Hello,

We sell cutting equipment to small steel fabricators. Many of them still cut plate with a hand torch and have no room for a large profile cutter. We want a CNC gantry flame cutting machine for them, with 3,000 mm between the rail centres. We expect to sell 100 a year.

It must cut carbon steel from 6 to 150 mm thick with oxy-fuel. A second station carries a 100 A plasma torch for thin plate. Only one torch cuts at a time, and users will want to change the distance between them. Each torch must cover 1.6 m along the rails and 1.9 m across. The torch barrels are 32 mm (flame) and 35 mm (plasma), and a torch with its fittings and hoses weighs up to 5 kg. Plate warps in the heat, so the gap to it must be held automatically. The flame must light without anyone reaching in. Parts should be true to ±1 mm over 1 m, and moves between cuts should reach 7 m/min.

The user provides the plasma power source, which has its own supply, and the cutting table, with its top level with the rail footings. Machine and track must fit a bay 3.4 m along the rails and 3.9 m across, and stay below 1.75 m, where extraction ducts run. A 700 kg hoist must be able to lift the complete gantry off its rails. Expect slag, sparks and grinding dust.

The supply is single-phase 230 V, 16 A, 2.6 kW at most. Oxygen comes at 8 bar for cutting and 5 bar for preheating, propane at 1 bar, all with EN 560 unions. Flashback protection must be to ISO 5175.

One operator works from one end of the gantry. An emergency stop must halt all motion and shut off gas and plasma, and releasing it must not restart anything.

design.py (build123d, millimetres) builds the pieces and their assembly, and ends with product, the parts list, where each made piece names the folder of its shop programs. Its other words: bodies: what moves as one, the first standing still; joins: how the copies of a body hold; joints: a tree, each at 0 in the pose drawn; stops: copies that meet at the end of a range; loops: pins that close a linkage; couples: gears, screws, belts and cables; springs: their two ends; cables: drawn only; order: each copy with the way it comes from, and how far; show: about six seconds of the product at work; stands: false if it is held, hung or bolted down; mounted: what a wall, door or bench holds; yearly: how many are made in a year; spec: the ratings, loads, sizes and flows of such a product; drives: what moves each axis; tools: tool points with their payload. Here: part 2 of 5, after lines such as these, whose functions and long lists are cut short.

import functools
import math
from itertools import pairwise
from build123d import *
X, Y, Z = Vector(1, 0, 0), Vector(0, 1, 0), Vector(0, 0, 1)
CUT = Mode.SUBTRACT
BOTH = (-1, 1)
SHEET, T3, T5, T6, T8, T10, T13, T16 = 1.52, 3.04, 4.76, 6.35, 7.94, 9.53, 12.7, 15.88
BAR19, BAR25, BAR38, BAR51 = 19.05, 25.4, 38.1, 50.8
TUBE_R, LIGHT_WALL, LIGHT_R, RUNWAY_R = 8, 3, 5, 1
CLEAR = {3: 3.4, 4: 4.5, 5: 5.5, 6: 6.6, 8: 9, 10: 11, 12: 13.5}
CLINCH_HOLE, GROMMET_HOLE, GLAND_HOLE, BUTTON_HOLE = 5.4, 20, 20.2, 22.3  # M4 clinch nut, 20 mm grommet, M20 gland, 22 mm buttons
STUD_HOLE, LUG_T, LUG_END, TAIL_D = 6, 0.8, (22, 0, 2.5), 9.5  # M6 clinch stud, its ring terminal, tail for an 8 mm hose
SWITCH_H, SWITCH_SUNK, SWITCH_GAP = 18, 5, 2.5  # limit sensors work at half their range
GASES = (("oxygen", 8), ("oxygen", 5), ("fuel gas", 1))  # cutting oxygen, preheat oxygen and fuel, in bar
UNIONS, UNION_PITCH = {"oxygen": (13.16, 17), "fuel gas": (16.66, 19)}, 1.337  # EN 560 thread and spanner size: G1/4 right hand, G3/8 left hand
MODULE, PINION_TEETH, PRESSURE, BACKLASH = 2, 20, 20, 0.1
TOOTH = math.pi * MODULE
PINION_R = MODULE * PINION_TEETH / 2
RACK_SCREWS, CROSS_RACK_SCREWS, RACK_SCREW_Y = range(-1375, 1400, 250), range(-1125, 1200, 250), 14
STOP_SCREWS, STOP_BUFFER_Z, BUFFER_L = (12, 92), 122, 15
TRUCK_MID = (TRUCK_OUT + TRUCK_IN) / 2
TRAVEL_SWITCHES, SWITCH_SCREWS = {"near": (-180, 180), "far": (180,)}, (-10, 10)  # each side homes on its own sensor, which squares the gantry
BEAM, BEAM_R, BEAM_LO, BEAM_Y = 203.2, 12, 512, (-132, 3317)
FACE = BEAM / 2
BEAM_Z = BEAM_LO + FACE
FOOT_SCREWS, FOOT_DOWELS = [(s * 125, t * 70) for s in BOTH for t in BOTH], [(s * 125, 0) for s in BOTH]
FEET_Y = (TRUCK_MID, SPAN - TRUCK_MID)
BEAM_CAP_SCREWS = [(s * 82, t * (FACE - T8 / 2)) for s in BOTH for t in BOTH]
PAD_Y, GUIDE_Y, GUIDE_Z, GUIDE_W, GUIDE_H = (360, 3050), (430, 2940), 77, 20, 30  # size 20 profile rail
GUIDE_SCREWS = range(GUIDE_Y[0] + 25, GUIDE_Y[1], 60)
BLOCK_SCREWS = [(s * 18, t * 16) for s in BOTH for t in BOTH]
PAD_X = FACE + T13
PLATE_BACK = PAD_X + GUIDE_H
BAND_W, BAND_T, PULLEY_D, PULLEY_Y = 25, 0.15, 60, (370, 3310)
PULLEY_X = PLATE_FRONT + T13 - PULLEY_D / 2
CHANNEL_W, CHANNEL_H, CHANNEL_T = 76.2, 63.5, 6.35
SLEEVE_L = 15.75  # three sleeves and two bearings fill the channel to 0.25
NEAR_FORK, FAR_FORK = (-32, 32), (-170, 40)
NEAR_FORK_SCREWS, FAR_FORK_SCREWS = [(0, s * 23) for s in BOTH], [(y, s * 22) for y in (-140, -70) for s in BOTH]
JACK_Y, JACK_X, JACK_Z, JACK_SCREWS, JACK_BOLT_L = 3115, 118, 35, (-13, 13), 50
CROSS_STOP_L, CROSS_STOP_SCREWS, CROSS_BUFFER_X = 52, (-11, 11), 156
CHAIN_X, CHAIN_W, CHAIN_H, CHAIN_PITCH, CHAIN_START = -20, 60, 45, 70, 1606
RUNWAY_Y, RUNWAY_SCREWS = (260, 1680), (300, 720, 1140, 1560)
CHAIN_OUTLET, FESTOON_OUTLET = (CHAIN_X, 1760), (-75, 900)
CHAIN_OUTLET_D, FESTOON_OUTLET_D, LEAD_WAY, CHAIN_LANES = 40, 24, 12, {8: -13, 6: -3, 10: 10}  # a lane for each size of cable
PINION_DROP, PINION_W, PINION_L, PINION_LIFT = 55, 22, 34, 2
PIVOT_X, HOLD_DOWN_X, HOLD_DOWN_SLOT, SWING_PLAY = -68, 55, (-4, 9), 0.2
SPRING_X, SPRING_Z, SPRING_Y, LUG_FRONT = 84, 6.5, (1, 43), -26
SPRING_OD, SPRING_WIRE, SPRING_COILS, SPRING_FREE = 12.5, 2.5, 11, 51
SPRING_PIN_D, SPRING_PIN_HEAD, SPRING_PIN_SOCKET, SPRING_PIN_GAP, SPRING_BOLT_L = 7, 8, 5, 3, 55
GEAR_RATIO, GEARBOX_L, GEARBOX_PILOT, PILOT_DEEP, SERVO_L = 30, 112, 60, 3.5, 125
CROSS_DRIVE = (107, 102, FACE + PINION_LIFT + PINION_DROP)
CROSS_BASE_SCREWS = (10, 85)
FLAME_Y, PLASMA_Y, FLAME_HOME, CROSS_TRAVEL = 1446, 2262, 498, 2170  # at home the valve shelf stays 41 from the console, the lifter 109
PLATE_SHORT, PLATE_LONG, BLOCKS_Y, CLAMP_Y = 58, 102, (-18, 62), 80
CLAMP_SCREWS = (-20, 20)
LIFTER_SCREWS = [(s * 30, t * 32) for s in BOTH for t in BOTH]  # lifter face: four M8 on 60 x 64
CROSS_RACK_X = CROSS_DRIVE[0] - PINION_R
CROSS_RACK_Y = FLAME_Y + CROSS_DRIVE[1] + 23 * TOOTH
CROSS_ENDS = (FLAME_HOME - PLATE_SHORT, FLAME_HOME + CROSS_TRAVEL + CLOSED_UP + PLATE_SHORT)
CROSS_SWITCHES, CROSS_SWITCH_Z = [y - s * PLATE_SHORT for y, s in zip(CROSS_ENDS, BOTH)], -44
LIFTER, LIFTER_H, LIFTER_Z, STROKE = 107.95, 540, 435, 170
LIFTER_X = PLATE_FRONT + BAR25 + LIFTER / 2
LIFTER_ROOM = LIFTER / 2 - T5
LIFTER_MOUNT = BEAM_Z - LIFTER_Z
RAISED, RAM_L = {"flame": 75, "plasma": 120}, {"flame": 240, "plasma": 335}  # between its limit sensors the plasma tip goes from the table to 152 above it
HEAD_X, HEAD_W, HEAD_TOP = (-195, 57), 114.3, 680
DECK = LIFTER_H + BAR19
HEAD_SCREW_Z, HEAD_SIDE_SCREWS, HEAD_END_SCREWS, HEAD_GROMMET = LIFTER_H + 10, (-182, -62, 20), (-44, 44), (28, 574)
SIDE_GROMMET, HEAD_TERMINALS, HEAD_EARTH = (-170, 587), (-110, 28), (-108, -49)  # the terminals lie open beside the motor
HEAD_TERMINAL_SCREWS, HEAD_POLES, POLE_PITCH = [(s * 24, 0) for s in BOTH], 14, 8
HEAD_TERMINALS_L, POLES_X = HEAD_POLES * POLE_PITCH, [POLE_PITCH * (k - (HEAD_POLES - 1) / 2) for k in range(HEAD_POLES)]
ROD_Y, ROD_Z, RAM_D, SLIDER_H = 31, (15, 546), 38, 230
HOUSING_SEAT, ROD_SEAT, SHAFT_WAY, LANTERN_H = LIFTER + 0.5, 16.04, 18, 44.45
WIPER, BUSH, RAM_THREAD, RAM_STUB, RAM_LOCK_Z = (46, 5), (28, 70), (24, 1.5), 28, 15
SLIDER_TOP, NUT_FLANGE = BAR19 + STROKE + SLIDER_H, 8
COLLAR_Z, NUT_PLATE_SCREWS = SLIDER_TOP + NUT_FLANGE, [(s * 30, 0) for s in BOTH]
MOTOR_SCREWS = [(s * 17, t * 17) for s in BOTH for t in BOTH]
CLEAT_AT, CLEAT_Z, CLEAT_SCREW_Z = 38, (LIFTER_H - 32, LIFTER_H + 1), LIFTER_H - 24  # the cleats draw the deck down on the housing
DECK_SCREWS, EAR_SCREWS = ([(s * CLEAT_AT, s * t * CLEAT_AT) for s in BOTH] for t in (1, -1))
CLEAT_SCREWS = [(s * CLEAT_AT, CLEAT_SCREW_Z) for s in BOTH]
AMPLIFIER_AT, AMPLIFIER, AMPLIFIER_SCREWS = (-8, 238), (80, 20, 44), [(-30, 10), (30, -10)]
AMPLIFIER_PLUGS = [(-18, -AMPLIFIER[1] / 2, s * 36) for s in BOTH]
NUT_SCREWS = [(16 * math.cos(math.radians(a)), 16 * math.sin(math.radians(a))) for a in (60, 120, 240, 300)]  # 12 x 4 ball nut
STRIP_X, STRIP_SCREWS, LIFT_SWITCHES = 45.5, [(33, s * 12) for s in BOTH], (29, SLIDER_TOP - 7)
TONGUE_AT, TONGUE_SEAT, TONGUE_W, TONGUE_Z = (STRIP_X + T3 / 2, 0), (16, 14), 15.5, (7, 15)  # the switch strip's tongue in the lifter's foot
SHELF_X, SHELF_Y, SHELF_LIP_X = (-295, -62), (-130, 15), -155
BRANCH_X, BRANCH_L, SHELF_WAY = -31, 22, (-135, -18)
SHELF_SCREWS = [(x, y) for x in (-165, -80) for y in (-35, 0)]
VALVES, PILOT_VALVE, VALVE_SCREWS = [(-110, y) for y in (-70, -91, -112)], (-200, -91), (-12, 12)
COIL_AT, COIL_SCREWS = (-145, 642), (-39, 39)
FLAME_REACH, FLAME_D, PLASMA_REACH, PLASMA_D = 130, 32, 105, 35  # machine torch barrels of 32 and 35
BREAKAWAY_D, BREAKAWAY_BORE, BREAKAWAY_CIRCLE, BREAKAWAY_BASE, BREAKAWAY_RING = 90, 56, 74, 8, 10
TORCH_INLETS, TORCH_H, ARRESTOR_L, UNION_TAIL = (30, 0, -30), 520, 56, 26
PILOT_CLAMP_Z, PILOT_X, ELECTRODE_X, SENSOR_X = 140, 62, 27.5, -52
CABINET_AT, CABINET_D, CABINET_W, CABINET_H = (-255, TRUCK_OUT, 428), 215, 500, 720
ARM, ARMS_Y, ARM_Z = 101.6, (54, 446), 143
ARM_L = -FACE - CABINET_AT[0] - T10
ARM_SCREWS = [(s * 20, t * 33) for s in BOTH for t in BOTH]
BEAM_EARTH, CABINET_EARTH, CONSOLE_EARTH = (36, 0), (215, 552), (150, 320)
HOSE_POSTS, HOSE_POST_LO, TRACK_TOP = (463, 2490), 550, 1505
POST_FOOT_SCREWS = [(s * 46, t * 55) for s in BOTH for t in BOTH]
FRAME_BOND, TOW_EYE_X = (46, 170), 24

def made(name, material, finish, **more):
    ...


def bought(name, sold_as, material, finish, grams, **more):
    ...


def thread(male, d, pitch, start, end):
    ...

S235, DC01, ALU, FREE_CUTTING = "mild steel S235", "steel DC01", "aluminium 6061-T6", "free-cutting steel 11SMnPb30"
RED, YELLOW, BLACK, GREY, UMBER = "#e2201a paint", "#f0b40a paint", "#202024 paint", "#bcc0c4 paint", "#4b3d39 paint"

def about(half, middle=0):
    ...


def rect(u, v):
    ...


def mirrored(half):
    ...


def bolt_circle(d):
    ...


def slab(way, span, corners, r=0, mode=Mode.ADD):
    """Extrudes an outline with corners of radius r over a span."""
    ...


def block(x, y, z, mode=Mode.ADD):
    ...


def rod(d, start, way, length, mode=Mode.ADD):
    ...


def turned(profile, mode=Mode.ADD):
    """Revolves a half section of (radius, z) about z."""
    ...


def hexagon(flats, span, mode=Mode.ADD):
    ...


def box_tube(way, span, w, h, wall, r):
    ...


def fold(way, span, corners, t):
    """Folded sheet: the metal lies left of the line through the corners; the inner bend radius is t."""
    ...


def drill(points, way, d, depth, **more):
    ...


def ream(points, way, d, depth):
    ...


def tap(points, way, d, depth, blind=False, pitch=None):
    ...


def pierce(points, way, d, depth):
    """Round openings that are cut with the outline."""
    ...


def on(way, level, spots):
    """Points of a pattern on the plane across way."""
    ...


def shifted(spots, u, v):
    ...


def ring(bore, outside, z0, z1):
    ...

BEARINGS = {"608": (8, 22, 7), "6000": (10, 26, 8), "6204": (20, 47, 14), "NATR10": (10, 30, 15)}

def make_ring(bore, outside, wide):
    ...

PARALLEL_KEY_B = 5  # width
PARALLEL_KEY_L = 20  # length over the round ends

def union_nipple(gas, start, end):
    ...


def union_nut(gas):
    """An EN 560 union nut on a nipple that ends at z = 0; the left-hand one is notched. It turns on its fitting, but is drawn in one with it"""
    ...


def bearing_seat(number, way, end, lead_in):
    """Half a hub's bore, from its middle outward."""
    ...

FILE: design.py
@made("Swing plate", S235, "blackened steel")
def make_swing_plate():
    """Faced on both sides, so that it keeps its play under the pins' heads."""
    arm, seat = SPRING_X - 10, SPRING_Y[1]
    with BuildPart() as part:
        slab(Z, (0, T13), [(-84, 16), (-84, -16), (-34, -44), (34, -44), (arm, -14), (arm, seat), (97, seat), (97, seat + 20), (53, seat + 20), (34, 44), (-34, 44)], 3)
        with BuildSketch():
            with Locations((HOLD_DOWN_X, sum(HOLD_DOWN_SLOT) / 2)):
                SlotCenterToCenter(HOLD_DOWN_SLOT[1] - HOLD_DOWN_SLOT[0], 15.4, rotation=90)
        extrude(amount=T13, mode=CUT)
        pierce([(0, 0, 0)], Z, 34, T13)
        rod(GEARBOX_PILOT, (0, 0, T13), -Z, PILOT_DEEP, CUT)  # pilot of the size 80 gearbox
        ream([(PIVOT_X, 0, T13)], -Z, 14, T13)
        drill(on(Z, 0, bolt_circle(70)), Z, CLEAR[6], T13, sunk=(11, 6.7))
    return part.part


PIVOT_PROFILE = [(0, -12), (4, -12), (5, -11), (5, -3), (3.9, -3), (3.9, 0), (6.48, 0), (6.98, 0.5), (6.98, T13 + SWING_PLAY), (0, T13 + SWING_PLAY)]


@made("Pivot pin", FREE_CUTTING, "blackened steel", threads=[thread(True, 10, 1.5, (0, 0, -3), (0, 0, -12))])
def make_pivot_pin():
    with BuildPart() as part:
        turned(PIVOT_PROFILE)
        hexagon(BAR19, (T13 + SWING_PLAY, T13 + 9))
    return part.part


@made("Mesh spring", "spring steel", "blackened steel")
def make_mesh_spring():
    return make_ring(SPRING_OD - 2 * SPRING_WIRE, SPRING_OD, SPRING_Y[1] - SPRING_Y[0])


SPRING_PIN_L, CENTRE_HOLE = SPRING_Y[1] - SPRING_Y[0] - SPRING_PIN_GAP, 1.5
SPRING_PIN_PROFILE = [(0, SPRING_PIN_L), (SPRING_PIN_D / 2 - 0.5, SPRING_PIN_L), (SPRING_PIN_D / 2, SPRING_PIN_L - 0.5), (SPRING_PIN_D / 2, 0), (T13 / 2, 0), (T13 / 2, -SPRING_PIN_HEAD), (0, -SPRING_PIN_HEAD)]


@made("Spring pin", FREE_CUTTING, "blackened steel")
def make_spring_pin():
    """The bolt in its socket sets the spring's force; its stem guides the spring and stops the plate before the teeth can jump."""
    with BuildPart() as part:
        turned(SPRING_PIN_PROFILE)
        rod(T6, (0, 0, -SPRING_PIN_HEAD), Z, SPRING_PIN_SOCKET, CUT)
        turned([(0, SPRING_PIN_L), (CENTRE_HOLE, SPRING_PIN_L), (0, SPRING_PIN_L - CENTRE_HOLE)], CUT)
    return part.part


PINION_TIP = PINION_R + MODULE
PINION_BLANK = [(12, 0), (PINION_TIP, 0), (PINION_TIP, PINION_W), (16, PINION_W), (16, PINION_L - 0.5), (15.5, PINION_L), (8.5, PINION_L), (8, PINION_L - 0.5), (8, 9), (12, 9)]
KEY_W, KEYWAY_TO = PARALLEL_KEY_B, 10.3  # DIN 6885 key on a 16 mm shaft
KEY_SEAT = Plane((5, 0, 22 - PINION_DROP), x_dir=Z, z_dir=X)


@made("Pinion", "alloy steel 42CrMo4", "steel")
def make_pinion():
    base, root = PINION_R * math.cos(math.radians(PRESSURE)), PINION_R - 1.25 * MODULE

    def involute(r):
        angle = math.acos(min(base / r, 1))
        return math.tan(angle) - angle

    def flank(r, tooth, side):
        angle = 2 * math.pi * tooth / PINION_TEETH + side * ((TOOTH / 2 - BACKLASH) / (2 * PINION_R) + involute(PINION_R) - involute(r))
        return (r * math.cos(angle), r * math.sin(angle))

    with BuildPart() as part:
        turned(PINION_BLANK)
        with BuildSketch(mode=Mode.PRIVATE) as gap:
            with BuildLine():
                radii = [base + (PINION_TIP + 0.3 - base) * (k / 5) ** 1.5 for k in range(6)]
                Spline(*[flank(r, 0, 1) for r in radii])
                Spline(*[flank(r, 1, -1) for r in radii])
                Polyline(flank(base, 0, 1), flank(root, 0, 1), flank(root, 1, -1), flank(base, 1, -1))
                Line(flank(radii[-1], 0, 1), flank(radii[-1], 1, -1))
            make_face()
        with BuildSketch():
            with PolarLocations(0, PINION_TEETH):
                add(gap.sketch)
        extrude(amount=PINION_W, dir=Z, mode=CUT)
        block((0, KEYWAY_TO), about(KEY_W / 2), (0, PINION_L), CUT)
    return part.part


@bought("End washer", "large washer DIN 440 M6, 6.6 x 22 x 2", "steel", "zinc steel", 5.4)
def make_end_washer():
    return make_ring(6.6, 22, 2)


GEARBOX = "planetary gearbox size 80, 30:1, 85 N m, keyed shaft 16"
SERVO = "AC servo motor 220 V 750 W, 2.4 N m, 3000 rpm, flange 80, with encoder"
SERVO_Z = T13 + GEARBOX_L
COLLAR_SCREW, SERVO_PLUG = Vector(14, 6, SERVO_Z - 13), (58, 82)


@bought("Gearbox", GEARBOX, "steel", "aluminium", 2000)
def make_gearbox():
    with BuildPart() as part:
        turned([(0, T13 - 3), (29.48, T13 - 3), (29.98, T13 - 2.5), (29.98, T13), (40, T13), (40, SERVO_Z - 36), (36, SERVO_Z - 32), (0, SERVO_Z - 32)])
        slab(Z, (SERVO_Z - 32, SERVO_Z), rect(about(40), about(40)), 6)
        turned([(0, 0), (10.05, 0), (10.05, 44.9), (28.1, 44.9), (28.1, 85.1), (16.1, 85.1), (16.1, SERVO_Z - 22), (23, SERVO_Z - 22),
                (23, SERVO_Z - 4), (35, SERVO_Z - 4), (35, SERVO_Z), (0, SERVO_Z)], CUT)
        pierce([COLLAR_SCREW], Y, 10, 40)
        tap(on(Z, T13, bolt_circle(70)), Z, 6, 12)
        tap(on(Z, SERVO_Z, bolt_circle(90)), -Z, 5, 12)
    return part.part


@bought("Gearbox shaft", GEARBOX, "steel", "bright steel", 550)
def make_gearbox_shaft():
    end, shoulder = 9.5 - PINION_DROP, PINION_L - PINION_DROP
    with BuildPart() as part:
        turned([(0, end), (7.49, end), (7.99, end + 0.5), (7.99, shoulder), (10, shoulder), (10, 45), (28, 45), (28, 65), (0, 65)])
        with BuildSketch(KEY_SEAT):
            SlotOverall(PARALLEL_KEY_L, KEY_W)
        extrude(amount=KEY_W, mode=CUT)
        tap([(0, 0, end)], Z, 6, 16)
    return part.part


@bought("Gearbox sun", GEARBOX, "steel", "bright steel", 250)
def make_gearbox_sun():
    with BuildPart() as part:
        turned([(0, 65.1), (22, 65.1), (22, 85), (16, 85), (16, SERVO_Z - 20), (22, SERVO_Z - 20), (22, SERVO_Z - 6), (9.5, SERVO_Z - 6), (9.5, SERVO_Z - 36), (0, SERVO_Z - 36)])
        block((0, 22), about(1), (SERVO_Z - 30, SERVO_Z), CUT)
        pierce([COLLAR_SCREW], Y, 9, 16)
        drill([COLLAR_SCREW], -Y, CLEAR[5], 5)
        tap([COLLAR_SCREW - Y * 7], -Y, 5, 18)
    return part.part


@bought("Servo motor", SERVO, "aluminium", BLACK, 2100)
def make_servo_motor():
    with BuildPart() as part:
        slab(Z, (0, 8), rect(about(40), about(40)), 6)
        slab(Z, (8, 95), mirrored([(14, -40), (40, -14), (40, 14), (14, 40)]), 4)
        turned([(0, 95), (32, 95), (32, SERVO_L - 4), (28, SERVO_L), (0, SERVO_L)])  # encoder cap
        rod(69.96, (0, 0, 0), -Z, 3)
        block(about(12), (38, SERVO_PLUG[0]), about(12, SERVO_PLUG[1]))  # keyed plug for power and encoder
        turned([(0, -3), (9.55, -3), (9.55, 14.9), (20.1, 14.9), (20.1, 85.1), (0, 85.1)], CUT)
        drill(on(Z, 8, bolt_circle(90)), -Z, 6, 8)
    return part.part


@bought("Servo rotor", SERVO, "steel", "bright steel", 780)
def make_servo_rotor():
    with BuildPart() as part:
        turned([(0, -35), (9, -35), (9.5, -34.5), (9.5, 15), (20, 15), (20, 85), (0, 85)])
    return part.part


# Beam
ARMS_AT = [(CABINET_AT[1] + y, CABINET_AT[2] + ARM_Z - BEAM_Z) for y in ARMS_Y]
CROSS_RACK_SPOTS = [(CROSS_RACK_X - RACK_SCREW_Y, CROSS_RACK_Y + u) for u in CROSS_RACK_SCREWS]
SWITCH_INLETS = (CROSS_SWITCHES[0] + 45, CROSS_SWITCHES[1] - 45)


@made("Beam", S235, YELLOW)
def make_beam():
    with BuildPart() as part:
        box_tube(Y, BEAM_Y, BEAM, BEAM, T8, BEAM_R)
        tap(on(Z, FACE, CROSS_RACK_SPOTS + [(CHAIN_X, y) for y in RUNWAY_SCREWS]), -Z, 6, T8)
        tap(on(X, FACE, shifted(NEAR_FORK_SCREWS, PULLEY_Y[0], 0) + shifted(FAR_FORK_SCREWS, PULLEY_Y[1], 0)), -X, 8, T8)
        tap([(FACE, JACK_Y, JACK_Z + v) for v in JACK_SCREWS], -X, 6, T8)
        tap([(FACE, y + u, CROSS_SWITCH_Z) for y in CROSS_SWITCHES for u in SWITCH_SCREWS], -X, 3, T8)
        tap([p for y in HOSE_POSTS for p in on(X, -FACE, shifted(POST_FOOT_SCREWS, y, 0))], X, 8, T8)
        tap([(-FACE, HOSE_POSTS[0] + FRAME_BOND[1], 0)], X, 6, T8)
        for y, way in zip(BEAM_Y, (Y, -Y)):
            tap(on(Y, y, BEAM_CAP_SCREWS), way, 4, 9, blind=True)
        # cable ways
        drill(on(X, -FACE, ARMS_AT), X, 44, T8)
        drill([(0, y, -FACE) for y in FEET_Y], Z, 40, T8)
        drill([(*CHAIN_OUTLET, FACE)], -Z, CHAIN_OUTLET_D, T8)
        drill([(*FESTOON_OUTLET, FACE)], -Z, FESTOON_OUTLET_D, T8)
        drill([(FACE, y, CROSS_SWITCH_Z) for y in SWITCH_INLETS], -X, LEAD_WAY, T8)
    return part.part


@made("Beam foot", S235, YELLOW)
def make_beam_foot():
    with BuildPart() as part:
        slab(Z, (0, T13), rect(about(142), about(95)), 3)
        pierce([(0, 0, 0)], Z, 44, T13)
        drill(on(Z, T13, FOOT_SCREWS), -Z, CLEAR[12], T13)
        ream(on(Z, T13, FOOT_DOWELS), -Z, 10.03, T13)
    return part.part


@made("Guide pad", S235, "bright steel")
def make_guide_pad():
    """Both seats and their shoulders are milled in one set-up on the welded beam."""
    with BuildPart() as part:
        block((0, T13), PAD_Y, about(BAR38 / 2))
        block((T13, T16), GUIDE_Y, (-BAR38 / 2, -GUIDE_W / 2))
        tap([(T13, y, 0) for y in GUIDE_SCREWS], -X, 5, T13)
        tap([(T13, y + s * (BUFFER_L + BAR25 / 2), v) for y, s in zip(CROSS_ENDS, BOTH) for v in CROSS_STOP_SCREWS], -X, 6, T13)
    return part.part


def beam_cap():
    slab(Y, about(T3 / 2), rect(about(FACE - 1), about(FACE + 3)), 8)
    pierce(on(Y, -T3 / 2, BEAM_CAP_SCREWS), Y, CLEAR[4], T3)


@made("Beam cap", DC01, GREY)
def make_beam_cap():
    with BuildPart() as part:
        beam_cap()
    return part.part


@made("Far beam cap", DC01, GREY)
def make_far_beam_cap():
    """It carries the far end's emergency stop."""
    with BuildPart() as part:
        beam_cap()
        pierce(on(Y, -T3 / 2, [(0, 0)]), Y, BUTTON_HOLE, T3)
    return part.part


@made("Lifting boss", S235, YELLOW)
def make_lifting_boss():
    with BuildPart() as part:
        block(about(BAR38 / 2), about(BAR38 / 2), (0, BAR38))
        tap([(0, 0, BAR38)], -Z, 16, BAR38, pitch=2)
    return part.part


@bought("Lifting eye", "lifting eye bolt DIN 580 M16, 700 kg upright", "steel", "zinc steel", 280, threads=[thread(True, 16, 2, (0, 0, 0), (0, 0, -27))])
def make_lifting_eye():
    with BuildPart() as part:
        turned([(0, -27), (8, -27), (8, 0), (17.5, 0), (14, 10), (0, 10)])
        with Locations((0, 0, 32)):
            Torus(24.5, 7, rotation=(90, 0, 0))
    return part.part


@made("Cabinet arm", S235, YELLOW)
def make_cabinet_arm():
    x, y = FOOT_SCREWS[0]
    with BuildPart() as part:
        box_tube(X, (-ARM_L, 0), ARM, ARM, T5, TUBE_R)
        for s in BOTH:  # way for the beam's screw below
            drill([(x + FACE, TRUCK_MID + y - ARMS_AT[0][0], s * ARM / 2)], Z * -s, 22, T5)
    return part.part


@made("Arm plate", S235, YELLOW)
def make_arm_plate():
    with BuildPart() as part:
        slab(X, (0, T10), rect(about(ARM / 2), about(ARM / 2)), 8)
        pierce([(0, 0, 0)], X, 44, T10)
        tap(on(X, 0, ARM_SCREWS), X, 8, T10)
        tap(on(X, 0, [BEAM_EARTH]), X, 6, T10)
    return part.part


GUIDE = "profile rail and carriage 20, standard, 2510 long, 17.8 kN"


def guide_section(play):
    half = [(10 + play, -play), (10 + play, 7.9), (7.3 + play, 10.2), (7.3 + play, 11.9), (10 + play, 14), (10 + play, 16.6 + play), (9.1 + play, 17.5 + play)]
    return [(high, wide) for wide, high in mirrored(half)]


@bought("Guide rail", GUIDE, "bearing steel", "ground steel", 5600)
def make_guide_rail():
    with BuildPart() as part:
        slab(Y, GUIDE_Y, guide_section(0))
        drill([(17.5, y, 0) for y in GUIDE_SCREWS], -X, 6, 17.5, sunk=(9.5, 8.5))
    return part.part


@bought("Guide block", GUIDE, "bearing steel", "ground steel", 300)
def make_guide_block():
    with BuildPart() as part:
        block((4.6, GUIDE_H), about(25.25), about(22))
        block((4.6, GUIDE_H - 1.3), about(38.75), about(21.3))  # end caps with wipers
        slab(Y, about(38.75), guide_section(0.05), mode=CUT)
        tap(on(X, GUIDE_H, BLOCK_SCREWS), -X, 5, 7)
    return part.part


@made("Cross stop", ALU, "aluminium")
def make_cross_stop():
    with BuildPart() as part:
        block((0, CROSS_STOP_L), about(BAR25 / 2), about(BAR38 / 2))
        drill([(CROSS_STOP_L, 0, v) for v in CROSS_STOP_SCREWS], -X, CLEAR[6], CROSS_STOP_L, sunk=(11, 20))
        tap([(CROSS_BUFFER_X - PAD_X, BAR25 / 2, 0)], -Y, 6, 13, blind=True)
    return part.part


# Band that tows the second station
def pulley_fork(span):
    block((0, CHANNEL_H), span, about(CHANNEL_W / 2))
    block((CHANNEL_T, CHANNEL_H), span, about(CHANNEL_W / 2 - CHANNEL_T), CUT)
    for s in BOTH:
        drill([(PULLEY_X - FACE, 0, s * CHANNEL_W / 2)], Z * -s, 10.2, CHANNEL_T)


@made("Fixed fork", S235, BLACK)
def make_fixed_fork():
    with BuildPart() as part:
        pulley_fork(NEAR_FORK)
        drill(on(X, 0, NEAR_FORK_SCREWS), X, CLEAR[8], CHANNEL_T)
    return part.part


FORK_SLOT = 12


@made("Tension fork", S235, BLACK)
def make_tension_fork():
    with BuildPart() as part:
        pulley_fork(FAR_FORK)
        with BuildSketch(Plane.YZ):
            with Locations(*FAR_FORK_SCREWS):
                SlotCenterToCenter(FORK_SLOT, CLEAR[8])
        extrude(amount=CHANNEL_T, mode=CUT)
    return part.part


@made("Jack block", S235, "blackened steel")
def make_jack_block():
    with BuildPart() as part:
        block((0, BAR25), about(BAR19 / 2), about(20))
        drill([(BAR25, 0, v) for v in JACK_SCREWS], -X, CLEAR[6], BAR25, sunk=(11, 7))
        tap([(JACK_X - FACE, -BAR19 / 2, 0)], Y, 6, BAR19)
    return part.part


PULLEY_END, PULLEY_RIM = SLEEVE_L / 2 + BEARINGS["6000"][2], PULLEY_D / 2 + 2
PULLEY_HALF = bearing_seat("6000", 21, PULLEY_END, 0.5) + [(PULLEY_RIM, PULLEY_END), (PULLEY_RIM, BAND_W / 2 + 0.5), (PULLEY_D / 2, BAND_W / 2 + 0.5)]


@made("Band pulley", ALU, "black anodised aluminium")
def make_band_pulley():
    with BuildPart() as part:
        turned(PULLEY_HALF + [(r, -z) for r, z in reversed(PULLEY_HALF)])
    return part.part


PULLEY_SLEEVE = (10.2, 14, SLEEVE_L)


@made("Pulley sleeve", FREE_CUTTING, "blackened steel")
def make_pulley_sleeve():
    return make_ring(*PULLEY_SLEEVE)


@bought("Band", "steel belt 25 x 0.15, stainless spring band, 6110 long", "stainless spring steel 301", "#b9a898 steel", 180, flexible=True)
def make_band():
    """Its two ends lap in the flame station's jaws; drawn endless"""
    with BuildPart() as part:
        with BuildSketch():
            SlotCenterToCenter(PULLEY_Y[1] - PULLEY_Y[0], PULLEY_D + 2 * BAND_T, rotation=90)
            SlotCenterToCenter(PULLEY_Y[1] - PULLEY_Y[0], PULLEY_D, rotation=90, mode=CUT)
        extrude(amount=BAND_W / 2, both=True)
    return part.part


@made("Band jaw", ALU, "aluminium")
def make_band_jaw():
    with BuildPart() as part:
        block((0, T13), about(BAR38 / 2), about(30))
        drill([(T13, 0, v) for v in CLAMP_SCREWS], -X, CLEAR[6], T13)
    return part.part


# Drag chain
CHAIN_LO = BEAM_Z + FACE + BAR19 + CHAIN_H / 2
CHAIN_HI = LIFTER_Z + LIFTER_H + CHAIN_H / 2
CHAIN_TURN, CHAIN_CLAMP_TOP = 36, 8
CHAIN_BEND = list(range(180 - CHAIN_TURN, 0, -CHAIN_TURN))
CHAIN_LINKS, CHAIN_LYING, CHAIN_CAMBER = 24, 12, [10, 5, 0, -5]


def chain_shape(lying):
    """The heading of each link and the (y, z) of each pin, with so many links on the runway."""
    straight = CHAIN_LINKS - lying - len(CHAIN_BEND + CHAIN_CAMBER)
    rise = (CHAIN_HI - CHAIN_LO) / CHAIN_PITCH - sum(math.sin(math.radians(a)) for a in CHAIN_BEND + CHAIN_CAMBER)
    headings, pins = [180] * lying + CHAIN_BEND + [math.degrees(math.asin(rise / straight))] * straight + CHAIN_CAMBER, [(CHAIN_START, CHAIN_LO)]
    for a in headings:
        pins += shifted(pins[-1:], CHAIN_PITCH * math.cos(math.radians(a)), CHAIN_PITCH * math.sin(math.radians(a)))
    return headings, pins


CHAIN_ANGLES, CHAIN_PINS = chain_shape(CHAIN_LYING)
CHAIN_SCREWS = [(s * 20, CHAIN_PITCH / 2) for s in BOTH]
DRAG_CHAIN = "cable drag chain 35 x 48, pitch 70, 24 links and two end links"


@made("Chain runway", "aluminium 6063-T6", "aluminium")
def make_chain_runway():
    with BuildPart() as part:
        box_tube(Y, RUNWAY_Y, 76.2, BAR19, T5, RUNWAY_R)
        drill([(0, y, BAR19 / 2) for y in RUNWAY_SCREWS], -Z, 12, T5)
        drill([(0, y, -BAR19 / 2) for y in RUNWAY_SCREWS], Z, CLEAR[6], T5)
        tap(on(Z, BAR19 / 2, shifted(CHAIN_SCREWS, 0, CHAIN_START)), -Z, 4, T5)
    return part.part


def chain_cheeks(bars):
    """Outer cheeks with eyes about the origin, inner cheeks with pins a pitch further on. The stops of its turn are left out"""
    r, half = CHAIN_H / 2 - 2, CHAIN_W / 2
    for s in BOTH:
        block(sorted((s * half, s * (half - 3))), (0, CHAIN_PITCH - r - 1), about(r))
        rod(2 * r, (s * half, 0, 0), X * -s, 3)
        rod(18.4, (s * half, 0, 0), X * -s, 3, CUT)
        block(sorted((s * (half - 3.2), s * (half - 6))), (r + 1, CHAIN_PITCH), about(r))
        rod(2 * r, (s * (half - 6), CHAIN_PITCH, 0), X * s, 2.8)
        rod(18, (s * (half - 6), CHAIN_PITCH, 0), X * s, 7)
        block(sorted((s * half, s * (half - 6))), (r + 1, CHAIN_PITCH - r - 1), about(r))
    for s in bars:
        block(about(half), about(11, CHAIN_PITCH / 2), about(2.5, s * (CHAIN_H / 2 - 2.5)))


@bought("Chain link", DRAG_CHAIN, "PA6", "#2c302a plastic", 52)
def make_chain_link():
    with BuildPart() as part:
        chain_cheeks(BOTH)
    return part.part


@bought("Chain end link", DRAG_CHAIN, "PA6", "#2c302a plastic", 45)
def make_chain_end_link():
    with BuildPart() as part:
        chain_cheeks([-1])
        drill(on(Z, -CHAIN_H / 2, CHAIN_SCREWS), Z, CLEAR[4], 5)
    return part.part


@bought("Chain cable clamp", "strain relief cable clamp for three cables, 47 wide", "PA6", "black plastic", 14)
def make_chain_cable_clamp():
    with BuildPart() as part:
        block(about(23.5), about(6, CHAIN_PITCH / 2), (5 - CHAIN_H / 2, CHAIN_CLAMP_TOP))
        for d, lane in CHAIN_LANES.items():
            pierce([(lane, 0, 0)], Y, d, CHAIN_PITCH)
        drill(on(Z, CHAIN_CLAMP_TOP, CHAIN_SCREWS), -Z, CLEAR[4], CHAIN_H)
    return part.part


# Torch stations
def carriage_plate(side, top):
    """side: the way along the beam in which the plate is longer."""
    low, step = top - 330, (15 - PLATE_SHORT, -106)  # the step clears the pedestal when the buffer gives
    corners = [(PLATE_LONG, low), (PLATE_LONG, top), (-PLATE_SHORT, top), (-PLATE_SHORT, step[1]), step, (step[0], low)]
    slab(X, (0, T16), [(side * y, z) for y, z in corners[::side]], 3)
    drill([p for y in BLOCKS_Y for s in BOTH for p in on(X, T16, shifted(BLOCK_SCREWS, side * y, s * GUIDE_Z))], -X, CLEAR[5], T16, sunk=(10, 5.4))
    drill(on(X, T16, LIFTER_SCREWS), -X, CLEAR[8], T16)
    tap([(T16, side * CLAMP_Y, v) for v in CLAMP_SCREWS], -X, 6, T16)
    drill([(T16, 0, CROSS_SWITCH_Z)], -X, CLEAR[6], T16, sunk=(11, 6.5))


@made("Master plate", ALU, "aluminium")
def make_master_plate():
    with BuildPart() as part:
        carriage_plate(1, CROSS_DRIVE[2] - T13)
        tap([(T16 / 2, y, CROSS_DRIVE[2] - T13) for y in CROSS_BASE_SCREWS], -Z, 8, 19, blind=True)
    return part.part


@made("Slave plate", ALU, "aluminium")
def make_slave_plate():
    with BuildPart() as part:
        carriage_plate(-1, 130)
    return part.part


SWITCH_DOG_L = PLATE_BACK - FACE - SWITCH_H - SWITCH_GAP


@made("Switch dog", FREE_CUTTING, "blackened steel")
def make_switch_dog():
    with BuildPart() as part:
        rod(BAR19, (0, 0, 0), Z, SWITCH_DOG_L)
        tap([(0, 0, 0)], Z, 6, 13, blind=True)
    return part.part


@made("Lifter spacer", ALU, "aluminium")
def make_lifter_spacer():
    with BuildPart() as part:
        block((0, BAR25), about(52), about(BAR25 / 2))
        drill([(BAR25, y, 0) for y, z in LIFTER_SCREWS if z > 0], -X, CLEAR[8], BAR25)
    return part.part


FOOT_PLATE_SCREWS = [(y, BAR19 / 2) for y in (-28, 28)]


@made("Lifter housing", ALU, BLACK)
def make_lifter_housing():
    with BuildPart() as part:
        box_tube(Z, (0, LIFTER_H + 2), LIFTER, LIFTER, T5, TUBE_R)
        drill(on(X, -LIFTER / 2, shifted(LIFTER_SCREWS, 0, LIFTER_MOUNT)), X, CLEAR[8], T5)
        drill(on(X, -LIFTER / 2, shifted(NUT_PLATE_SCREWS, 0, LIFTER_MOUNT)), X, CLEAR[5], T5)
        for s in BOTH:
            drill(on(Y, s * LIFTER / 2, FOOT_PLATE_SCREWS + CLEAT_SCREWS), Y * -s, CLEAR[5], T5)
        tap(on(Y, -LIFTER / 2, shifted(AMPLIFIER_SCREWS, *AMPLIFIER_AT)), Y, 4, T5)
    return part.part


@made("Deck cleat", ALU, "aluminium")
def make_deck_cleat():
    with BuildPart() as part:
        block(about(T13 / 2), (LIFTER_ROOM - BAR19, LIFTER_ROOM), CLEAT_Z)
        tap([(0, CLEAT_AT, CLEAT_Z[1])], -Z, 5, 15, blind=True)
        tap([(0, LIFTER_ROOM, CLEAT_SCREW_Z)], -Y, 5, 13, blind=True)
    return part.part


@made("Nut plate", S235, "blackened steel")
def make_nut_plate():
    with BuildPart() as part:
        slab(X, (0, T10), rect(about(43), about(45)), 4)
        tap(on(X, T10, LIFTER_SCREWS), -X, 8, T10)
        tap(on(X, T10, NUT_PLATE_SCREWS), -X, 5, T10)
    return part.part


ROD_SPOTS = [(0, s * ROD_Y) for s in BOTH]
LIFT_CABLE_WAY = (38, 26)


@made("Lifter foot", ALU, "black anodised aluminium")
def make_lifter_foot():
    half = LIFTER_ROOM - 0.2
    with BuildPart() as part:
        slab(Z, (0, BAR19), rect(about(half), about(half)), 4)
        rod(RAM_D + 1, (0, 0, 0), Z, BAR19, CUT)
        rod(WIPER[0], (0, 0, 0), Z, WIPER[1], CUT)  # seat of the 38 x 46 x 5 wiper
        pierce(on(Z, ROD_Z[0], ROD_SPOTS), Z, ROD_SEAT, BAR19)
        pierce([(*TONGUE_AT, BAR19)], -Z, *TONGUE_SEAT)
        drill(on(Z, 0, ROD_SPOTS), Z, CLEAR[6], ROD_Z[0], sunk=(11, 7))
        for s in BOTH:
            tap(on(Y, s * half, FOOT_PLATE_SCREWS), Y * -s, 5, 13, blind=True)
    return part.part


@made("Lifter deck", ALU, "black anodised aluminium")
def make_lifter_deck():
    seat = ROD_Z[1] - LIFTER_H
    with BuildPart() as part:
        block(HEAD_X, about(HEAD_W / 2), (0, BAR19))
        slab(Z, (0, 2), rect(about(HOUSING_SEAT / 2), about(HOUSING_SEAT / 2)), TUBE_R, CUT)
        pierce(on(Z, 0, ROD_SPOTS), Z, ROD_SEAT, seat)
        rod(22, (0, 0, BAR19), -Z, 14, CUT)  # seat of two 608 bearings
        rod(SHAFT_WAY, (0, 0, 0), Z, BAR19, CUT)
        drill(on(Z, BAR19, ROD_SPOTS), -Z, CLEAR[6], BAR19 - seat, sunk=(11, 6.5))
        drill(on(Z, BAR19, DECK_SCREWS + EAR_SCREWS), -Z, CLEAR[5], BAR19 - 2)
        drill([(*LIFT_CABLE_WAY, BAR19)], -Z, 9, BAR19 - 2)
        drill([(*SHELF_WAY, BAR19)], -Z, LEAD_WAY, BAR19)
        tap(on(Z, BAR19, shifted(HEAD_TERMINAL_SCREWS, *HEAD_TERMINALS)), -Z, 3, 8, blind=True)
        tap([(*HEAD_EARTH, BAR19)], -Z, 6, 11, blind=True)
        tap(on(Z, 2, STRIP_SCREWS), Z, 4, 10, blind=True)
        tap(on(Z, 0, SHELF_SCREWS), Z, 5, 11, blind=True)
        for s, x in zip(BOTH, HEAD_X):
            tap([(u, s * HEAD_W / 2, HEAD_SCREW_Z - LIFTER_H) for u in HEAD_SIDE_SCREWS], Y * -s, 4, 8, blind=True)
            tap([(x, v, HEAD_SCREW_Z - LIFTER_H) for v in HEAD_END_SCREWS], X * -s, 4, 8, blind=True)
    return part.part


@made("Switch strip", DC01, "zinc steel")
def make_switch_strip():
    """Its pointed tongue centres itself in a round seat of the lifter's foot, which keeps the sensors' gap to the slider."""
    low, half, tip, (point, taper) = 22, TONGUE_W / 2, 2, TONGUE_Z
    with BuildPart() as part:
        fold(Y, about(22), [(STRIP_X + T3, low), (STRIP_X + T3, LIFTER_H + 2), (25, LIFTER_H + 2)], T3)
        slab(X, (STRIP_X, STRIP_X + T3), [(-half, low), (-half, taper), (-tip, point), (tip, point), (half, taper), (half, low)])
        pierce(on(Z, LIFTER_H + 2, STRIP_SCREWS), -Z, CLEAR[4], T3)
        tap([(STRIP_X, u, z) for z in LIFT_SWITCHES for u in SWITCH_SCREWS], X, 3, T3)
    return part.part


@bought("Guide rod", "hardened ground shaft 16 h6 x 531, both ends tapped M6", "hardened shaft steel", "chrome", 830)
def make_guide_rod():
    with BuildPart() as part:
        rod(16, (0, 0, ROD_Z[0]), Z, ROD_Z[1] - ROD_Z[0])
        chamfer(part.edges().filter_by(GeomType.CIRCLE), 0.8)
        for z, way in zip(ROD_Z, (Z, -Z)):
            tap([(0, 0, z)], way, 6, 14)
    return part.part


@bought("Ball bush", "linear ball bush 16 x 28 x 70, long, 1230 N", "bearing steel", "ground steel", 150)
def make_ball_bush():
    return make_ring(16.04, *BUSH)


@bought("Stop collar", "set collar DIN 705 A 16 x 28 x 12", "steel", "blackened steel", 37)
def make_stop_collar():
    with BuildPart() as part:
        turned(ring(16.02, 28, 0, 12))
        tap([(-14, 0, 6)], X, 6, 7)
    return part.part


@bought("Wiper", "rod wiper seal 38 x 46 x 5, NBR in a steel case", "rubber NBR", "black rubber", 8)
def make_wiper():
    with BuildPart() as part:
        turned([(RAM_D / 2, 0), (23, 0), (23, 5), (RAM_D / 2 + 1, 5), (RAM_D / 2, 1)])
    return part.part


@made("Slider", ALU, "aluminium", threads=[thread(False, *RAM_THREAD, (0, 0, 0), (0, 0, RAM_STUB + 3))])
def make_slider():
    """The bushes' seats are bored H7. The ram's shoulder keeps the lower bushes in, the ball nut's flange the upper ones."""
    with BuildPart() as part:
        block(about(BAR51 / 2), about(95.25 / 2), (0, SLIDER_H))
        for z, way in ((0, Z), (SLIDER_H, -Z)):  # seats of the 16 x 28 x 70 ball bushes: two on each rod take the torch's overhang
            pierce(on(Z, z, ROD_SPOTS), way, *BUSH)
        pierce(on(Z, 0, ROD_SPOTS), Z, SHAFT_WAY, SLIDER_H)
        rod(RAM_THREAD[0] - RAM_THREAD[1], (0, 0, 0), Z, SLIDER_H, CUT)
        tap([(0, 0, 0)], Z, RAM_THREAD[0], RAM_STUB + 3, blind=True, pitch=RAM_THREAD[1])
        tap([(-BAR51 / 2, 0, RAM_LOCK_Z)], X, 6, 15)
        tap(on(Z, SLIDER_H, NUT_SCREWS), -Z, 4, 10, blind=True)
    return part.part


RAM_BORE, RAM_THREADS = 15.875, [thread(True, *RAM_THREAD, (0, 0, 3), (0, 0, RAM_STUB))]


def ram_profile(station):
    end = -RAM_L[station]
    return [(RAM_BORE / 2, end), (RAM_D / 2 - 1, end), (RAM_D / 2, end + 1), (RAM_D / 2, 0), (10.9, 0), (10.9, 3), (12, 3), (12, RAM_STUB - 1), (11, RAM_STUB), (RAM_BORE / 2, RAM_STUB)]


@made("Flame ram", "steel C45", "blackened steel", threads=RAM_THREADS)
def make_flame_ram():
    with BuildPart() as part:
        turned(ram_profile("flame"))
    return part.part


@made("Plasma ram", "steel C45", "blackened steel", threads=RAM_THREADS)
def make_plasma_ram():
    with BuildPart() as part:
        turned(ram_profile("plasma"))
    return part.part


BALL_SCREW = "ball screw and nut 12 x 4, thread 340 long, 8.8 kN"
SCREW_TOP, SCREW_L = DECK - 14, 340

@bought("Ball screw", BALL_SCREW, "bearing steel", "bright steel", 420, threads=[thread(True, 12, 4, (0, 0, SCREW_TOP - SCREW_L), (0, 0, SCREW_TOP)), thread(True, 8, 1, (0, 0, DECK), (0, 0, DECK + 9))])
def make_ball_screw():
    with BuildPart() as part:
        turned([(0, SCREW_TOP - SCREW_L), (6, SCREW_TOP - SCREW_L), (6, SCREW_TOP), (4, SCREW_TOP), (4, DECK + 9), (3, DECK + 9), (3, DECK + 22), (0, DECK + 22)])
    return part.part


@bought("Ball nut", BALL_SCREW, "bearing steel", "grey steel", 130)
def make_ball_nut():
    with BuildPart() as part:
        with BuildSketch():
            Circle(21)
            Rectangle(28, 42, mode=Mode.INTERSECT)
        extrude(amount=NUT_FLANGE)
        rod(22, (0, 0, 0), -Z, 27)
        tap([(0, 0, NUT_FLANGE)], -Z, 12, 35, pitch=4)
        drill(on(Z, NUT_FLANGE, NUT_SCREWS), -Z, CLEAR[4], NUT_FLANGE)
    return part.part


@bought("Lock nut", "bearing lock nut M8x1 with collar", "steel", "blackened steel", 6)
def make_lock_nut():
    with BuildPart() as part:
        rod(12, (0, 0, 0), Z, 2)
        hexagon(13, (2, 7))
        tap([(0, 0, 7)], -Z, 8, 7, pitch=1)
    return part.part


COUPLING_Z, COUPLING_H, HUB_H = DECK + 11, 15, 13


@bought("Coupling", "Oldham coupling 19: clamp hub with disc, bore 6", "aluminium", "aluminium", 10)
def make_coupling():
    """Its clamp screw is left out"""
    with BuildPart() as part:
        turned([(3, 0), (9.5, 0), (9.5, COUPLING_H), (4.5, COUPLING_H), (4.5, 11), (3, 11)])
        block((0, 10), about(0.5), (0, 8), CUT)
        block(about(10), about(2), (COUPLING_H - 3, COUPLING_H), CUT)
    return part.part


@bought("Coupling hub", "Oldham coupling 19: clamp hub, bore 8", "aluminium", "aluminium", 9)
def make_coupling_hub():
    """Its tenon slides into the disc, so the motor lifts off with it. Its clamp screw is left out"""
    with BuildPart() as part:
        turned(ring(8, 19, -2.8, HUB_H))
        for s in BOTH:
            block(about(10), sorted((s * 2, s * 10)), (-3, 0), CUT)
        block((0, 10), about(0.5), (HUB_H - 8, HUB_H), CUT)
    return part.part


LANTERN_BORE, LANTERN_WAY, LANTERN_LIP, EAR_SUNK, MOTOR_SUNK = 28, 20, 6, 5.5, 7.5
EAR_X, LANTERN_TURN = math.hypot(*EAR_SCREWS[0]), -45


def lantern_outline():
    with BuildSketch() as outline:
        Circle(31.5)
        SlotCenterToCenter(2 * EAR_X, 15)
        fillet(outline.vertices().filter_by(lambda v: abs(v.X) < EAR_X - 1), 11)
    return outline.sketch


@made("Motor lantern", ALU, "aluminium")
def make_motor_lantern():
    """It comes off with the motor: its two ears are screwed down from above."""
    with BuildPart() as part:
        extrude(lantern_outline(), amount=LANTERN_H)
        rod(LANTERN_BORE, (0, 0, LANTERN_LIP), Z, LANTERN_H, CUT)
        rod(LANTERN_WAY, (0, 0, 0), Z, LANTERN_H, CUT)
        drill([(s * EAR_X, 0, LANTERN_H) for s in BOTH], -Z, CLEAR[5], LANTERN_H, sunk=(9.5, EAR_SUNK))
        drill([p.rotate(Axis.Z, -LANTERN_TURN) for p in on(Z, 0, MOTOR_SCREWS)], Z, CLEAR[5], LANTERN_H, sunk=(9.5, MOTOR_SUNK))
    return part.part


LIFT_MOTOR = "worm gear motor 24 V 40 W 250 rpm, 0.8 N m, self-locking, shaft 8 mm"


@bought("Lift motor", LIFT_MOTOR, "zinc alloy", "zinc alloy", 1150)
def make_lift_motor():
    with BuildPart() as part:
        slab(Z, (0, 52), rect((-45, 32), (-44, 32)), 10)
        rod(27.95, (0, 0, 0), -Z, 2)
        rod(50, (-45, -18, 26), -X, 105)
        block((-158, -150), about(8, -18), about(6, 26))  # two-pole plug
        turned([(0, -2), (4.05, -2), (4.05, 17.9), (14.1, 17.9), (14.1, 34.1), (0, 34.1)], CUT)
        tap(on(Z, 0, MOTOR_SCREWS), Z, 5, 10)
    return part.part


@bought("Lift motor shaft", LIFT_MOTOR, "steel", "bright steel", 90)
def make_lift_motor_shaft():
    with BuildPart() as part:
        turned([(0, -20), (4, -20), (4, 18), (14, 18), (14, 34), (0, 34)])
        block((-4, -3), about(4), (-20, -5), CUT)
    return part.part


HEAD_SIDE, HEAD_LIP_Z = HEAD_W / 2 + SHEET, HEAD_TOP - 12


@made("Head hood", DC01, UMBER)
def make_head_hood():
    rear = HEAD_X[0] - SHEET
    with BuildPart() as part:
        fold(Y, about(HEAD_W / 2), [(HEAD_X[1], HEAD_LIP_Z - 10), (HEAD_X[1], HEAD_TOP), (rear, HEAD_TOP), (rear, LIFTER_H)], SHEET)
        pierce([(HEAD_X[1], v, HEAD_LIP_Z) for v in HEAD_END_SCREWS], -X, CLINCH_HOLE, SHEET)
        pierce([(rear, v, HEAD_SCREW_Z) for v in HEAD_END_SCREWS], X, CLEAR[4], SHEET)
        pierce([(rear, *HEAD_GROMMET)], X, GROMMET_HOLE, SHEET)
    return part.part


def head_side():
    slab(Y, about(SHEET / 2), rect((HEAD_X[0] - SHEET, HEAD_X[1]), (LIFTER_H, HEAD_TOP)), 2 * SHEET)
    pierce([(x, -SHEET / 2, HEAD_SCREW_Z) for x in HEAD_SIDE_SCREWS], Y, CLEAR[4], SHEET)


@made("Head side", DC01, UMBER)
def make_head_side():
    with BuildPart() as part:
        head_side()
    return part.part


@made("Valve side", DC01, UMBER)
def make_valve_side():
    with BuildPart() as part:
        head_side()
        pierce([(COIL_AT[0] + u, -SHEET / 2, COIL_AT[1]) for u in COIL_SCREWS], Y, CLINCH_HOLE, SHEET)
        pierce(on(Y, -SHEET / 2, [SIDE_GROMMET]), Y, GROMMET_HOLE, SHEET)
    return part.part


@made("Head front", DC01, GREY)
def make_head_front():
    with BuildPart() as part:
        slab(X, (0, SHEET), rect(about(HEAD_SIDE), (LIFTER_H, HEAD_TOP)), 2 * SHEET)
        pierce([(0, v, z) for v in HEAD_END_SCREWS for z in (HEAD_SCREW_Z, HEAD_LIP_Z)], X, CLEAR[4], SHEET)
    return part.part


@bought("Head terminals", "screw terminal strip, 14 poles, 2.5 mm2, 112 long", "PA6", "white plastic", 47)
def make_head_terminals():
    """Poles from the rear: motor (0, 1), gas valves (2 to 4), ignition (5), 0 V (6), height or breakaway signal (7), pilot valve (8), 24 V (9), earth (11), limits (12, 13)."""
    with BuildPart() as part:
        block(about(HEAD_TERMINALS_L / 2), about(10), (0, 16))
        drill(on(Z, 16, HEAD_TERMINAL_SCREWS), -Z, CLEAR[3], 16, sunk=(6, 6))
        pierce([(x, s * 6, 16) for s in BOTH for x in POLES_X], -Z, 4, 3)
    return part.part


CHAIN_END_SPOTS = shifted(CHAIN_SCREWS, CHAIN_X - LIFTER_X, CHAIN_PINS[-1][0] - FLAME_Y)


@made("Valve shelf", DC01, BLACK)
def make_valve_shelf():
    with BuildPart() as part:
        fold(X, (SHELF_X[0], SHELF_LIP_X), [(SHELF_Y[1], 0), (SHELF_Y[0], 0), (SHELF_Y[0], -52)], T3)
        block((SHELF_LIP_X, SHELF_X[1]), (VALVES[2][1] - 10, SHELF_Y[1]), (-T3, 0))
        pierce(on(Z, 0, SHELF_SCREWS), -Z, CLEAR[5], T3)
        pierce([(x + u, y, 0) for x, y in VALVES + [PILOT_VALVE] for u in VALVE_SCREWS], -Z, CLEAR[4], T3)
        slab(Z, (-T3, 0), rect(about(8.5, VALVES[2][0] + BRANCH_X), (SHELF_Y[0], VALVES[2][1] + 8.5)), 6, CUT)
        pierce([(*SHELF_WAY, 0)], -Z, LEAD_WAY + 4, T3)
        pierce(on(Z, 0, CHAIN_END_SPOTS), -Z, CLINCH_HOLE, T3)
    return part.part


GAS_VALVE = "gas solenoid valve 2/2, 24 V 6 W, 10 bar, oxygen clean, 8 mm hose tails"
VALVE_PORT_Z, VALVE_TAIL, COIL_TOP, COIL_PLUG = 20, 54, 60, (-38, 47)
STEM_THREAD = [thread(True, 6, 1, (0, 0, COIL_TOP - 3), (0, 0, COIL_TOP + 7))]


def valve_body():
    """Shut without current; drawn as an open bore"""
    slab(Z, (0, 28), rect(about(24), about(10)), 2)
    turned([(0, 28), (5, 28), (5, COIL_TOP - 3), (3, COIL_TOP - 3), (3, COIL_TOP + 7), (0, COIL_TOP + 7)])
    rod(TAIL_D, (-VALVE_TAIL, 0, VALVE_PORT_Z), X, 2 * VALVE_TAIL)
    rod(6, (-VALVE_TAIL, 0, VALVE_PORT_Z), X, 2 * VALVE_TAIL, CUT)
    tap([(u, 0, 0) for u in VALVE_SCREWS], Z, 4, 9)


@bought("Gas valve", GAS_VALVE, "brass", "nickel", 190, threads=STEM_THREAD[:])
def make_gas_valve():
    with BuildPart() as part:
        valve_body()
    return part.part


@bought("Fuel valve", GAS_VALVE + ", with a pilot branch", "brass", "nickel", 195, threads=STEM_THREAD[:])
def make_fuel_valve():
    with BuildPart() as part:
        rod(TAIL_D, (BRANCH_X, 0, 0), -Z, BRANCH_L)
        block((BRANCH_X - 6, 0), about(6), (0, VALVE_PORT_Z + 6))
        valve_body()
        rod(4, (BRANCH_X, 0, VALVE_PORT_Z), -Z, VALVE_PORT_Z + BRANCH_L, CUT)
    return part.part


@bought("Valve coil", "valve coil 24 V 6 W with DIN plug", "copper in PA6", "black plastic", 60)
def make_valve_coil():
    with BuildPart() as part:
        slab(Z, (28, COIL_TOP), rect(about(15), about(10)), 3)
        block((COIL_PLUG[0], -15), about(8), about(11, COIL_PLUG[1]))
        drill([(0, 0, 0)], Z, CLEAR[6], COIL_TOP, sunk=(10.2, COIL_TOP - 2))
    return part.part


@bought("Ignition transformer", "ignition transformer 24 V 10 W, 15 kV, with suppressor", "PA6", "black plastic", 350)
def make_ignition_transformer():
    with BuildPart() as part:
        slab(Y, (-3, 0), rect(about(45), about(30)), 4)
        slab(Y, (-55, -3), rect(about(32), about(30)), 4)
        drill([(u, 0, 0) for u in COIL_SCREWS], -Y, CLEAR[4], 3)
    return part.part


@bought("Height amplifier", "capacitive height sensing amplifier 24 V 1 W, coaxial input, 0-10 V output, 80 x 44 x 20", "aluminium", "#2c2428 paint", 130)
def make_height_amplifier():
    wide, deep, high = AMPLIFIER
    with BuildPart() as part:
        slab(Y, (-deep, 0), rect(about(wide / 2), about(high / 2)), 4)
        for x, y, z in AMPLIFIER_PLUGS:  # coaxial input below, supply and output above
            rod(10, (x, y, 0), (0, 0, z), abs(z))
        drill(on(Y, 0, AMPLIFIER_SCREWS), -Y, CLEAR[4], deep)
    return part.part


HOLDER_EAR, HOLDER_SLIT, CLAMP_PLAY, FLAME_BOSS, PLASMA_BOSS = 13, 2, 0.03, 25, 48
RAM_SCREW, BARREL_SCREW = -36, FLAME_REACH + FLAME_BOSS + 8
HOLDER_REAR, HOLDER_FRONT = RAM_SCREW - 9, BARREL_SCREW + 9


def holder_outline(reach, boss, front):
    with BuildSketch() as outline:
        Circle(28)
        with Locations((reach, 0)):
            Circle(boss)
        with Locations(((HOLDER_REAR + front) / 2, 0)):
            Rectangle(front - HOLDER_REAR, 2 * HOLDER_EAR)
        fillet(outline.vertices().filter_by(lambda v: HOLDER_REAR + 1 < v.X < front - 1), 7)
    return outline.sketch


def slit_clamp(x, bore, screw, end):
    rod(bore + CLAMP_PLAY, (x, 0, 0), Z, BAR25, CUT)
    block(sorted((x, end)), about(HOLDER_SLIT / 2), (0, BAR25), CUT)
    tap([(screw, HOLDER_EAR, BAR25 / 2)], -Y, 6, HOLDER_EAR - HOLDER_SLIT / 2)
    drill([(screw, -HOLDER_EAR, BAR25 / 2)], Y, CLEAR[6], HOLDER_EAR - HOLDER_SLIT / 2)


@made("Flame holder", ALU, "aluminium")
def make_flame_holder():
    with BuildPart() as part:
        extrude(holder_outline(FLAME_REACH, FLAME_BOSS, HOLDER_FRONT), amount=BAR25)
        slit_clamp(0, RAM_D, RAM_SCREW, HOLDER_REAR)
        slit_clamp(FLAME_REACH, FLAME_D, BARREL_SCREW, HOLDER_FRONT)
    return part.part


def thirds(start):
    return [(BREAKAWAY_CIRCLE / 2 * math.cos(math.radians(a)), BREAKAWAY_CIRCLE / 2 * math.sin(math.radians(a))) for a in range(start, start + 360, 120)]


BREAKAWAY_SCREWS, BREAKAWAY_SENSORS, BREAKAWAY_SUNK = thirds(60), thirds(45), 7.5
BREAKAWAY_PEGS, BREAKAWAY_MAGNETS, MAGNET = thirds(100), thirds(20), (12, 5)


@made("Plasma holder", ALU, "aluminium")
def make_plasma_holder():
    """It carries the breakaway's base; the torch hangs free in its bore."""
    with BuildPart() as part:
        extrude(holder_outline(PLASMA_REACH, PLASMA_BOSS, PLASMA_REACH), amount=BAR25)
        slit_clamp(0, RAM_D, RAM_SCREW, HOLDER_REAR)
        rod(BREAKAWAY_BORE, (PLASMA_REACH, 0, 0), Z, BAR25, CUT)
        drill(on(Z, 0, shifted(BREAKAWAY_SCREWS, PLASMA_REACH, 0)), Z, CLEAR[5], BAR25, sunk=(9.5, BREAKAWAY_SUNK))
    return part.part


RAM_COLLAR = (RAM_D + 0.1, 62, 22)


@made("Ram collar", ALU, "black anodised aluminium")
def make_ram_collar():
    """Keeps the flame holder's height while it is slackened and swung."""
    bore, outside, high = RAM_COLLAR
    with BuildPart() as part:
        turned(ring(bore, outside, 0, high))
        tap([(0, -outside / 2, high / 2)], Y, 6, 13)
    return part.part


FLAME_TORCH = "oxy-fuel machine cutting torch, barrel 32, three hand valves, EN 560 inlets, with nozzle for 6 to 150 mm"


@bought("Flame torch", FLAME_TORCH, "brass", "brass", 1700,
        threads=[thread(True, UNIONS[gas][0], UNION_PITCH, (0, y, TORCH_H - 11), (0, y, TORCH_H)) for y, (gas, _) in zip(TORCH_INLETS, GASES)])
def make_flame_torch():
    """Its three gas ways are drawn as one"""
    with BuildPart() as part:
        hexagon(27, (28, 50))
        rod(FLAME_D, (0, 0, 50), Z, 380)
        slab(X, about(14), mirrored([(14, 425), (41, 455), (41, TORCH_H - 30)]), 3)
        for y, z, (gas, _) in zip(TORCH_INLETS, (474, 446, 474), GASES):
            rod(UNIONS[gas][0], (0, y, TORCH_H - 32), Z, 32)
            rod(9, (0, y, z), X, 34)
            rod(24, (34, y, z), X, 9)  # hand wheel
        pierce([(0, y, TORCH_H) for y in TORCH_INLETS], -Z, 6, 56)
        rod(7, (0, -34, TORCH_H - 56), Y, 68, CUT)
        rod(5, (0, 0, 28), Z, TORCH_H - 84, CUT)
    return part.part


@bought("Nozzle", FLAME_TORCH, "copper", "copper", 38)
def make_nozzle():
    with BuildPart() as part:
        turned([(1, 0), (5, 0), (8, 12), (8, 28), (2.5, 28)])
    return part.part


def arrestor(gas):
    r = UNIONS[gas][0] / 2
    with BuildPart() as part:
        turned([(0, 0), (6, 0), (6, 8), (10, 8), (10, ARRESTOR_L - 13), (r, ARRESTOR_L - 11), (r, ARRESTOR_L), (0, ARRESTOR_L)])
        union_nut(gas)
        Hole(3)
    return part.part


@bought("Flashback arrestor", "oxygen flashback arrestor with non-return valve, G1/4 right hand, ISO 5175, 10 bar", "brass", "nickel", 80, threads=[union_nipple("oxygen", ARRESTOR_L - 11, ARRESTOR_L)])
def make_flashback_arrestor():
    return arrestor("oxygen")


@bought("Fuel flashback arrestor", "fuel gas flashback arrestor with non-return valve, G3/8 left hand, ISO 5175, 5 bar", "brass", "nickel", 90, threads=[union_nipple("fuel gas", ARRESTOR_L - 11, ARRESTOR_L)])
def make_fuel_flashback_arrestor():
    return arrestor("fuel gas")


PILOT_D, ELECTRODE_D, SENSOR_D = 9.525, 8, 12
PILOT_SEATS = [(0, FLAME_D), (PILOT_X, PILOT_D), (ELECTRODE_X, ELECTRODE_D), (SENSOR_X, SENSOR_D)]
PILOT_CLAMP_W, SPARK_RETURN_X = 44.45, 45


@made("Igniter clamp", ALU, "aluminium")
def make_igniter_clamp():
    with BuildPart() as part:
        block((SENSOR_X - 14, PILOT_X + 13), about(PILOT_CLAMP_W / 2), (0, BAR19))
        rod(FLAME_D + 0.2, (0, 0, 0), Z, BAR19, CUT)
        for x, d in PILOT_SEATS[1:]:
            drill([(x, 0, BAR19)], -Z, round(d + 0.2, 1), BAR19)
        tap([(x, PILOT_CLAMP_W / 2, BAR19 / 2) for x, _ in PILOT_SEATS], -Y, 5, PILOT_CLAMP_W / 2 - 2)
        tap([(SPARK_RETURN_X, PILOT_CLAMP_W / 2, BAR19 / 2)], -Y, 6, 11, blind=True)
    return part.part


PILOT_WALL, PILOT_TOP, PILOT_RUN, PILOT_BEND, PILOT_R, PILOT_END = 1.2, 100, 178, 45, 30, 20
PILOT_MOUTH = Pos(-PILOT_R, 0, -PILOT_RUN) * Rot(Y=PILOT_BEND) * Pos(PILOT_R, 0, -PILOT_END) * Rot(X=180)


@made("Igniter tube", "stainless steel 304", "stainless steel")
def make_igniter_tube():
    with BuildPart() as part:
        with BuildLine(Plane.XZ) as path:
            stem = Line((0, 0), (0, -PILOT_RUN))
            bow = JernArc((0, -PILOT_RUN), (0, -1), PILOT_R, -PILOT_BEND)
            Line(bow @ 1, bow @ 1 + (bow % 1) * PILOT_END)
        with BuildSketch():
            Circle(PILOT_D / 2)
            Circle(PILOT_D / 2 - PILOT_WALL, mode=CUT)
        sweep(path=path.line)
    return part.part


PILOT_SOCKET, MIXER_L, MIXER_SOCKET, NEEDLE_VALVE_L = 9.6, 44, 12, 36  # pilot burner
CUP_PROFILE = [(PILOT_SOCKET / 2, -6), (7.5, -6), (7.5, 12), (6.25, 12), (6.25, 0), (PILOT_SOCKET / 2, 0)]


@made("Flame cup", "stainless steel 304", "stainless steel")
def make_flame_cup():
    """The eddy behind its step holds the pilot flame."""
    with BuildPart() as part:
        turned(CUP_PROFILE)
    return part.part


@made("Pilot mixer", "brass C360", "brass")
def make_pilot_mixer():
    """The jet draws air in by the two side holes and drives it down the throat."""
    with BuildPart() as part:
        hexagon(BAR19, (0, MIXER_L))
        drill([(0, 0, 0)], Z, 5, MIXER_L)
        drill([(0, 0, 0)], Z, PILOT_SOCKET, MIXER_SOCKET, blind=True)
        drill([(0, 0, MIXER_L)], -Z, 11, 20, blind=True)
        tap([(0, 0, MIXER_L)], -Z, 12, 9, blind=True, pitch=1)
        drill([(0, -BAR19 / 2, 29)], Y, 5, BAR19)
        tap([(0, BAR19 / 2, MIXER_SOCKET / 2)], -Y, 5, 6)
    return part.part
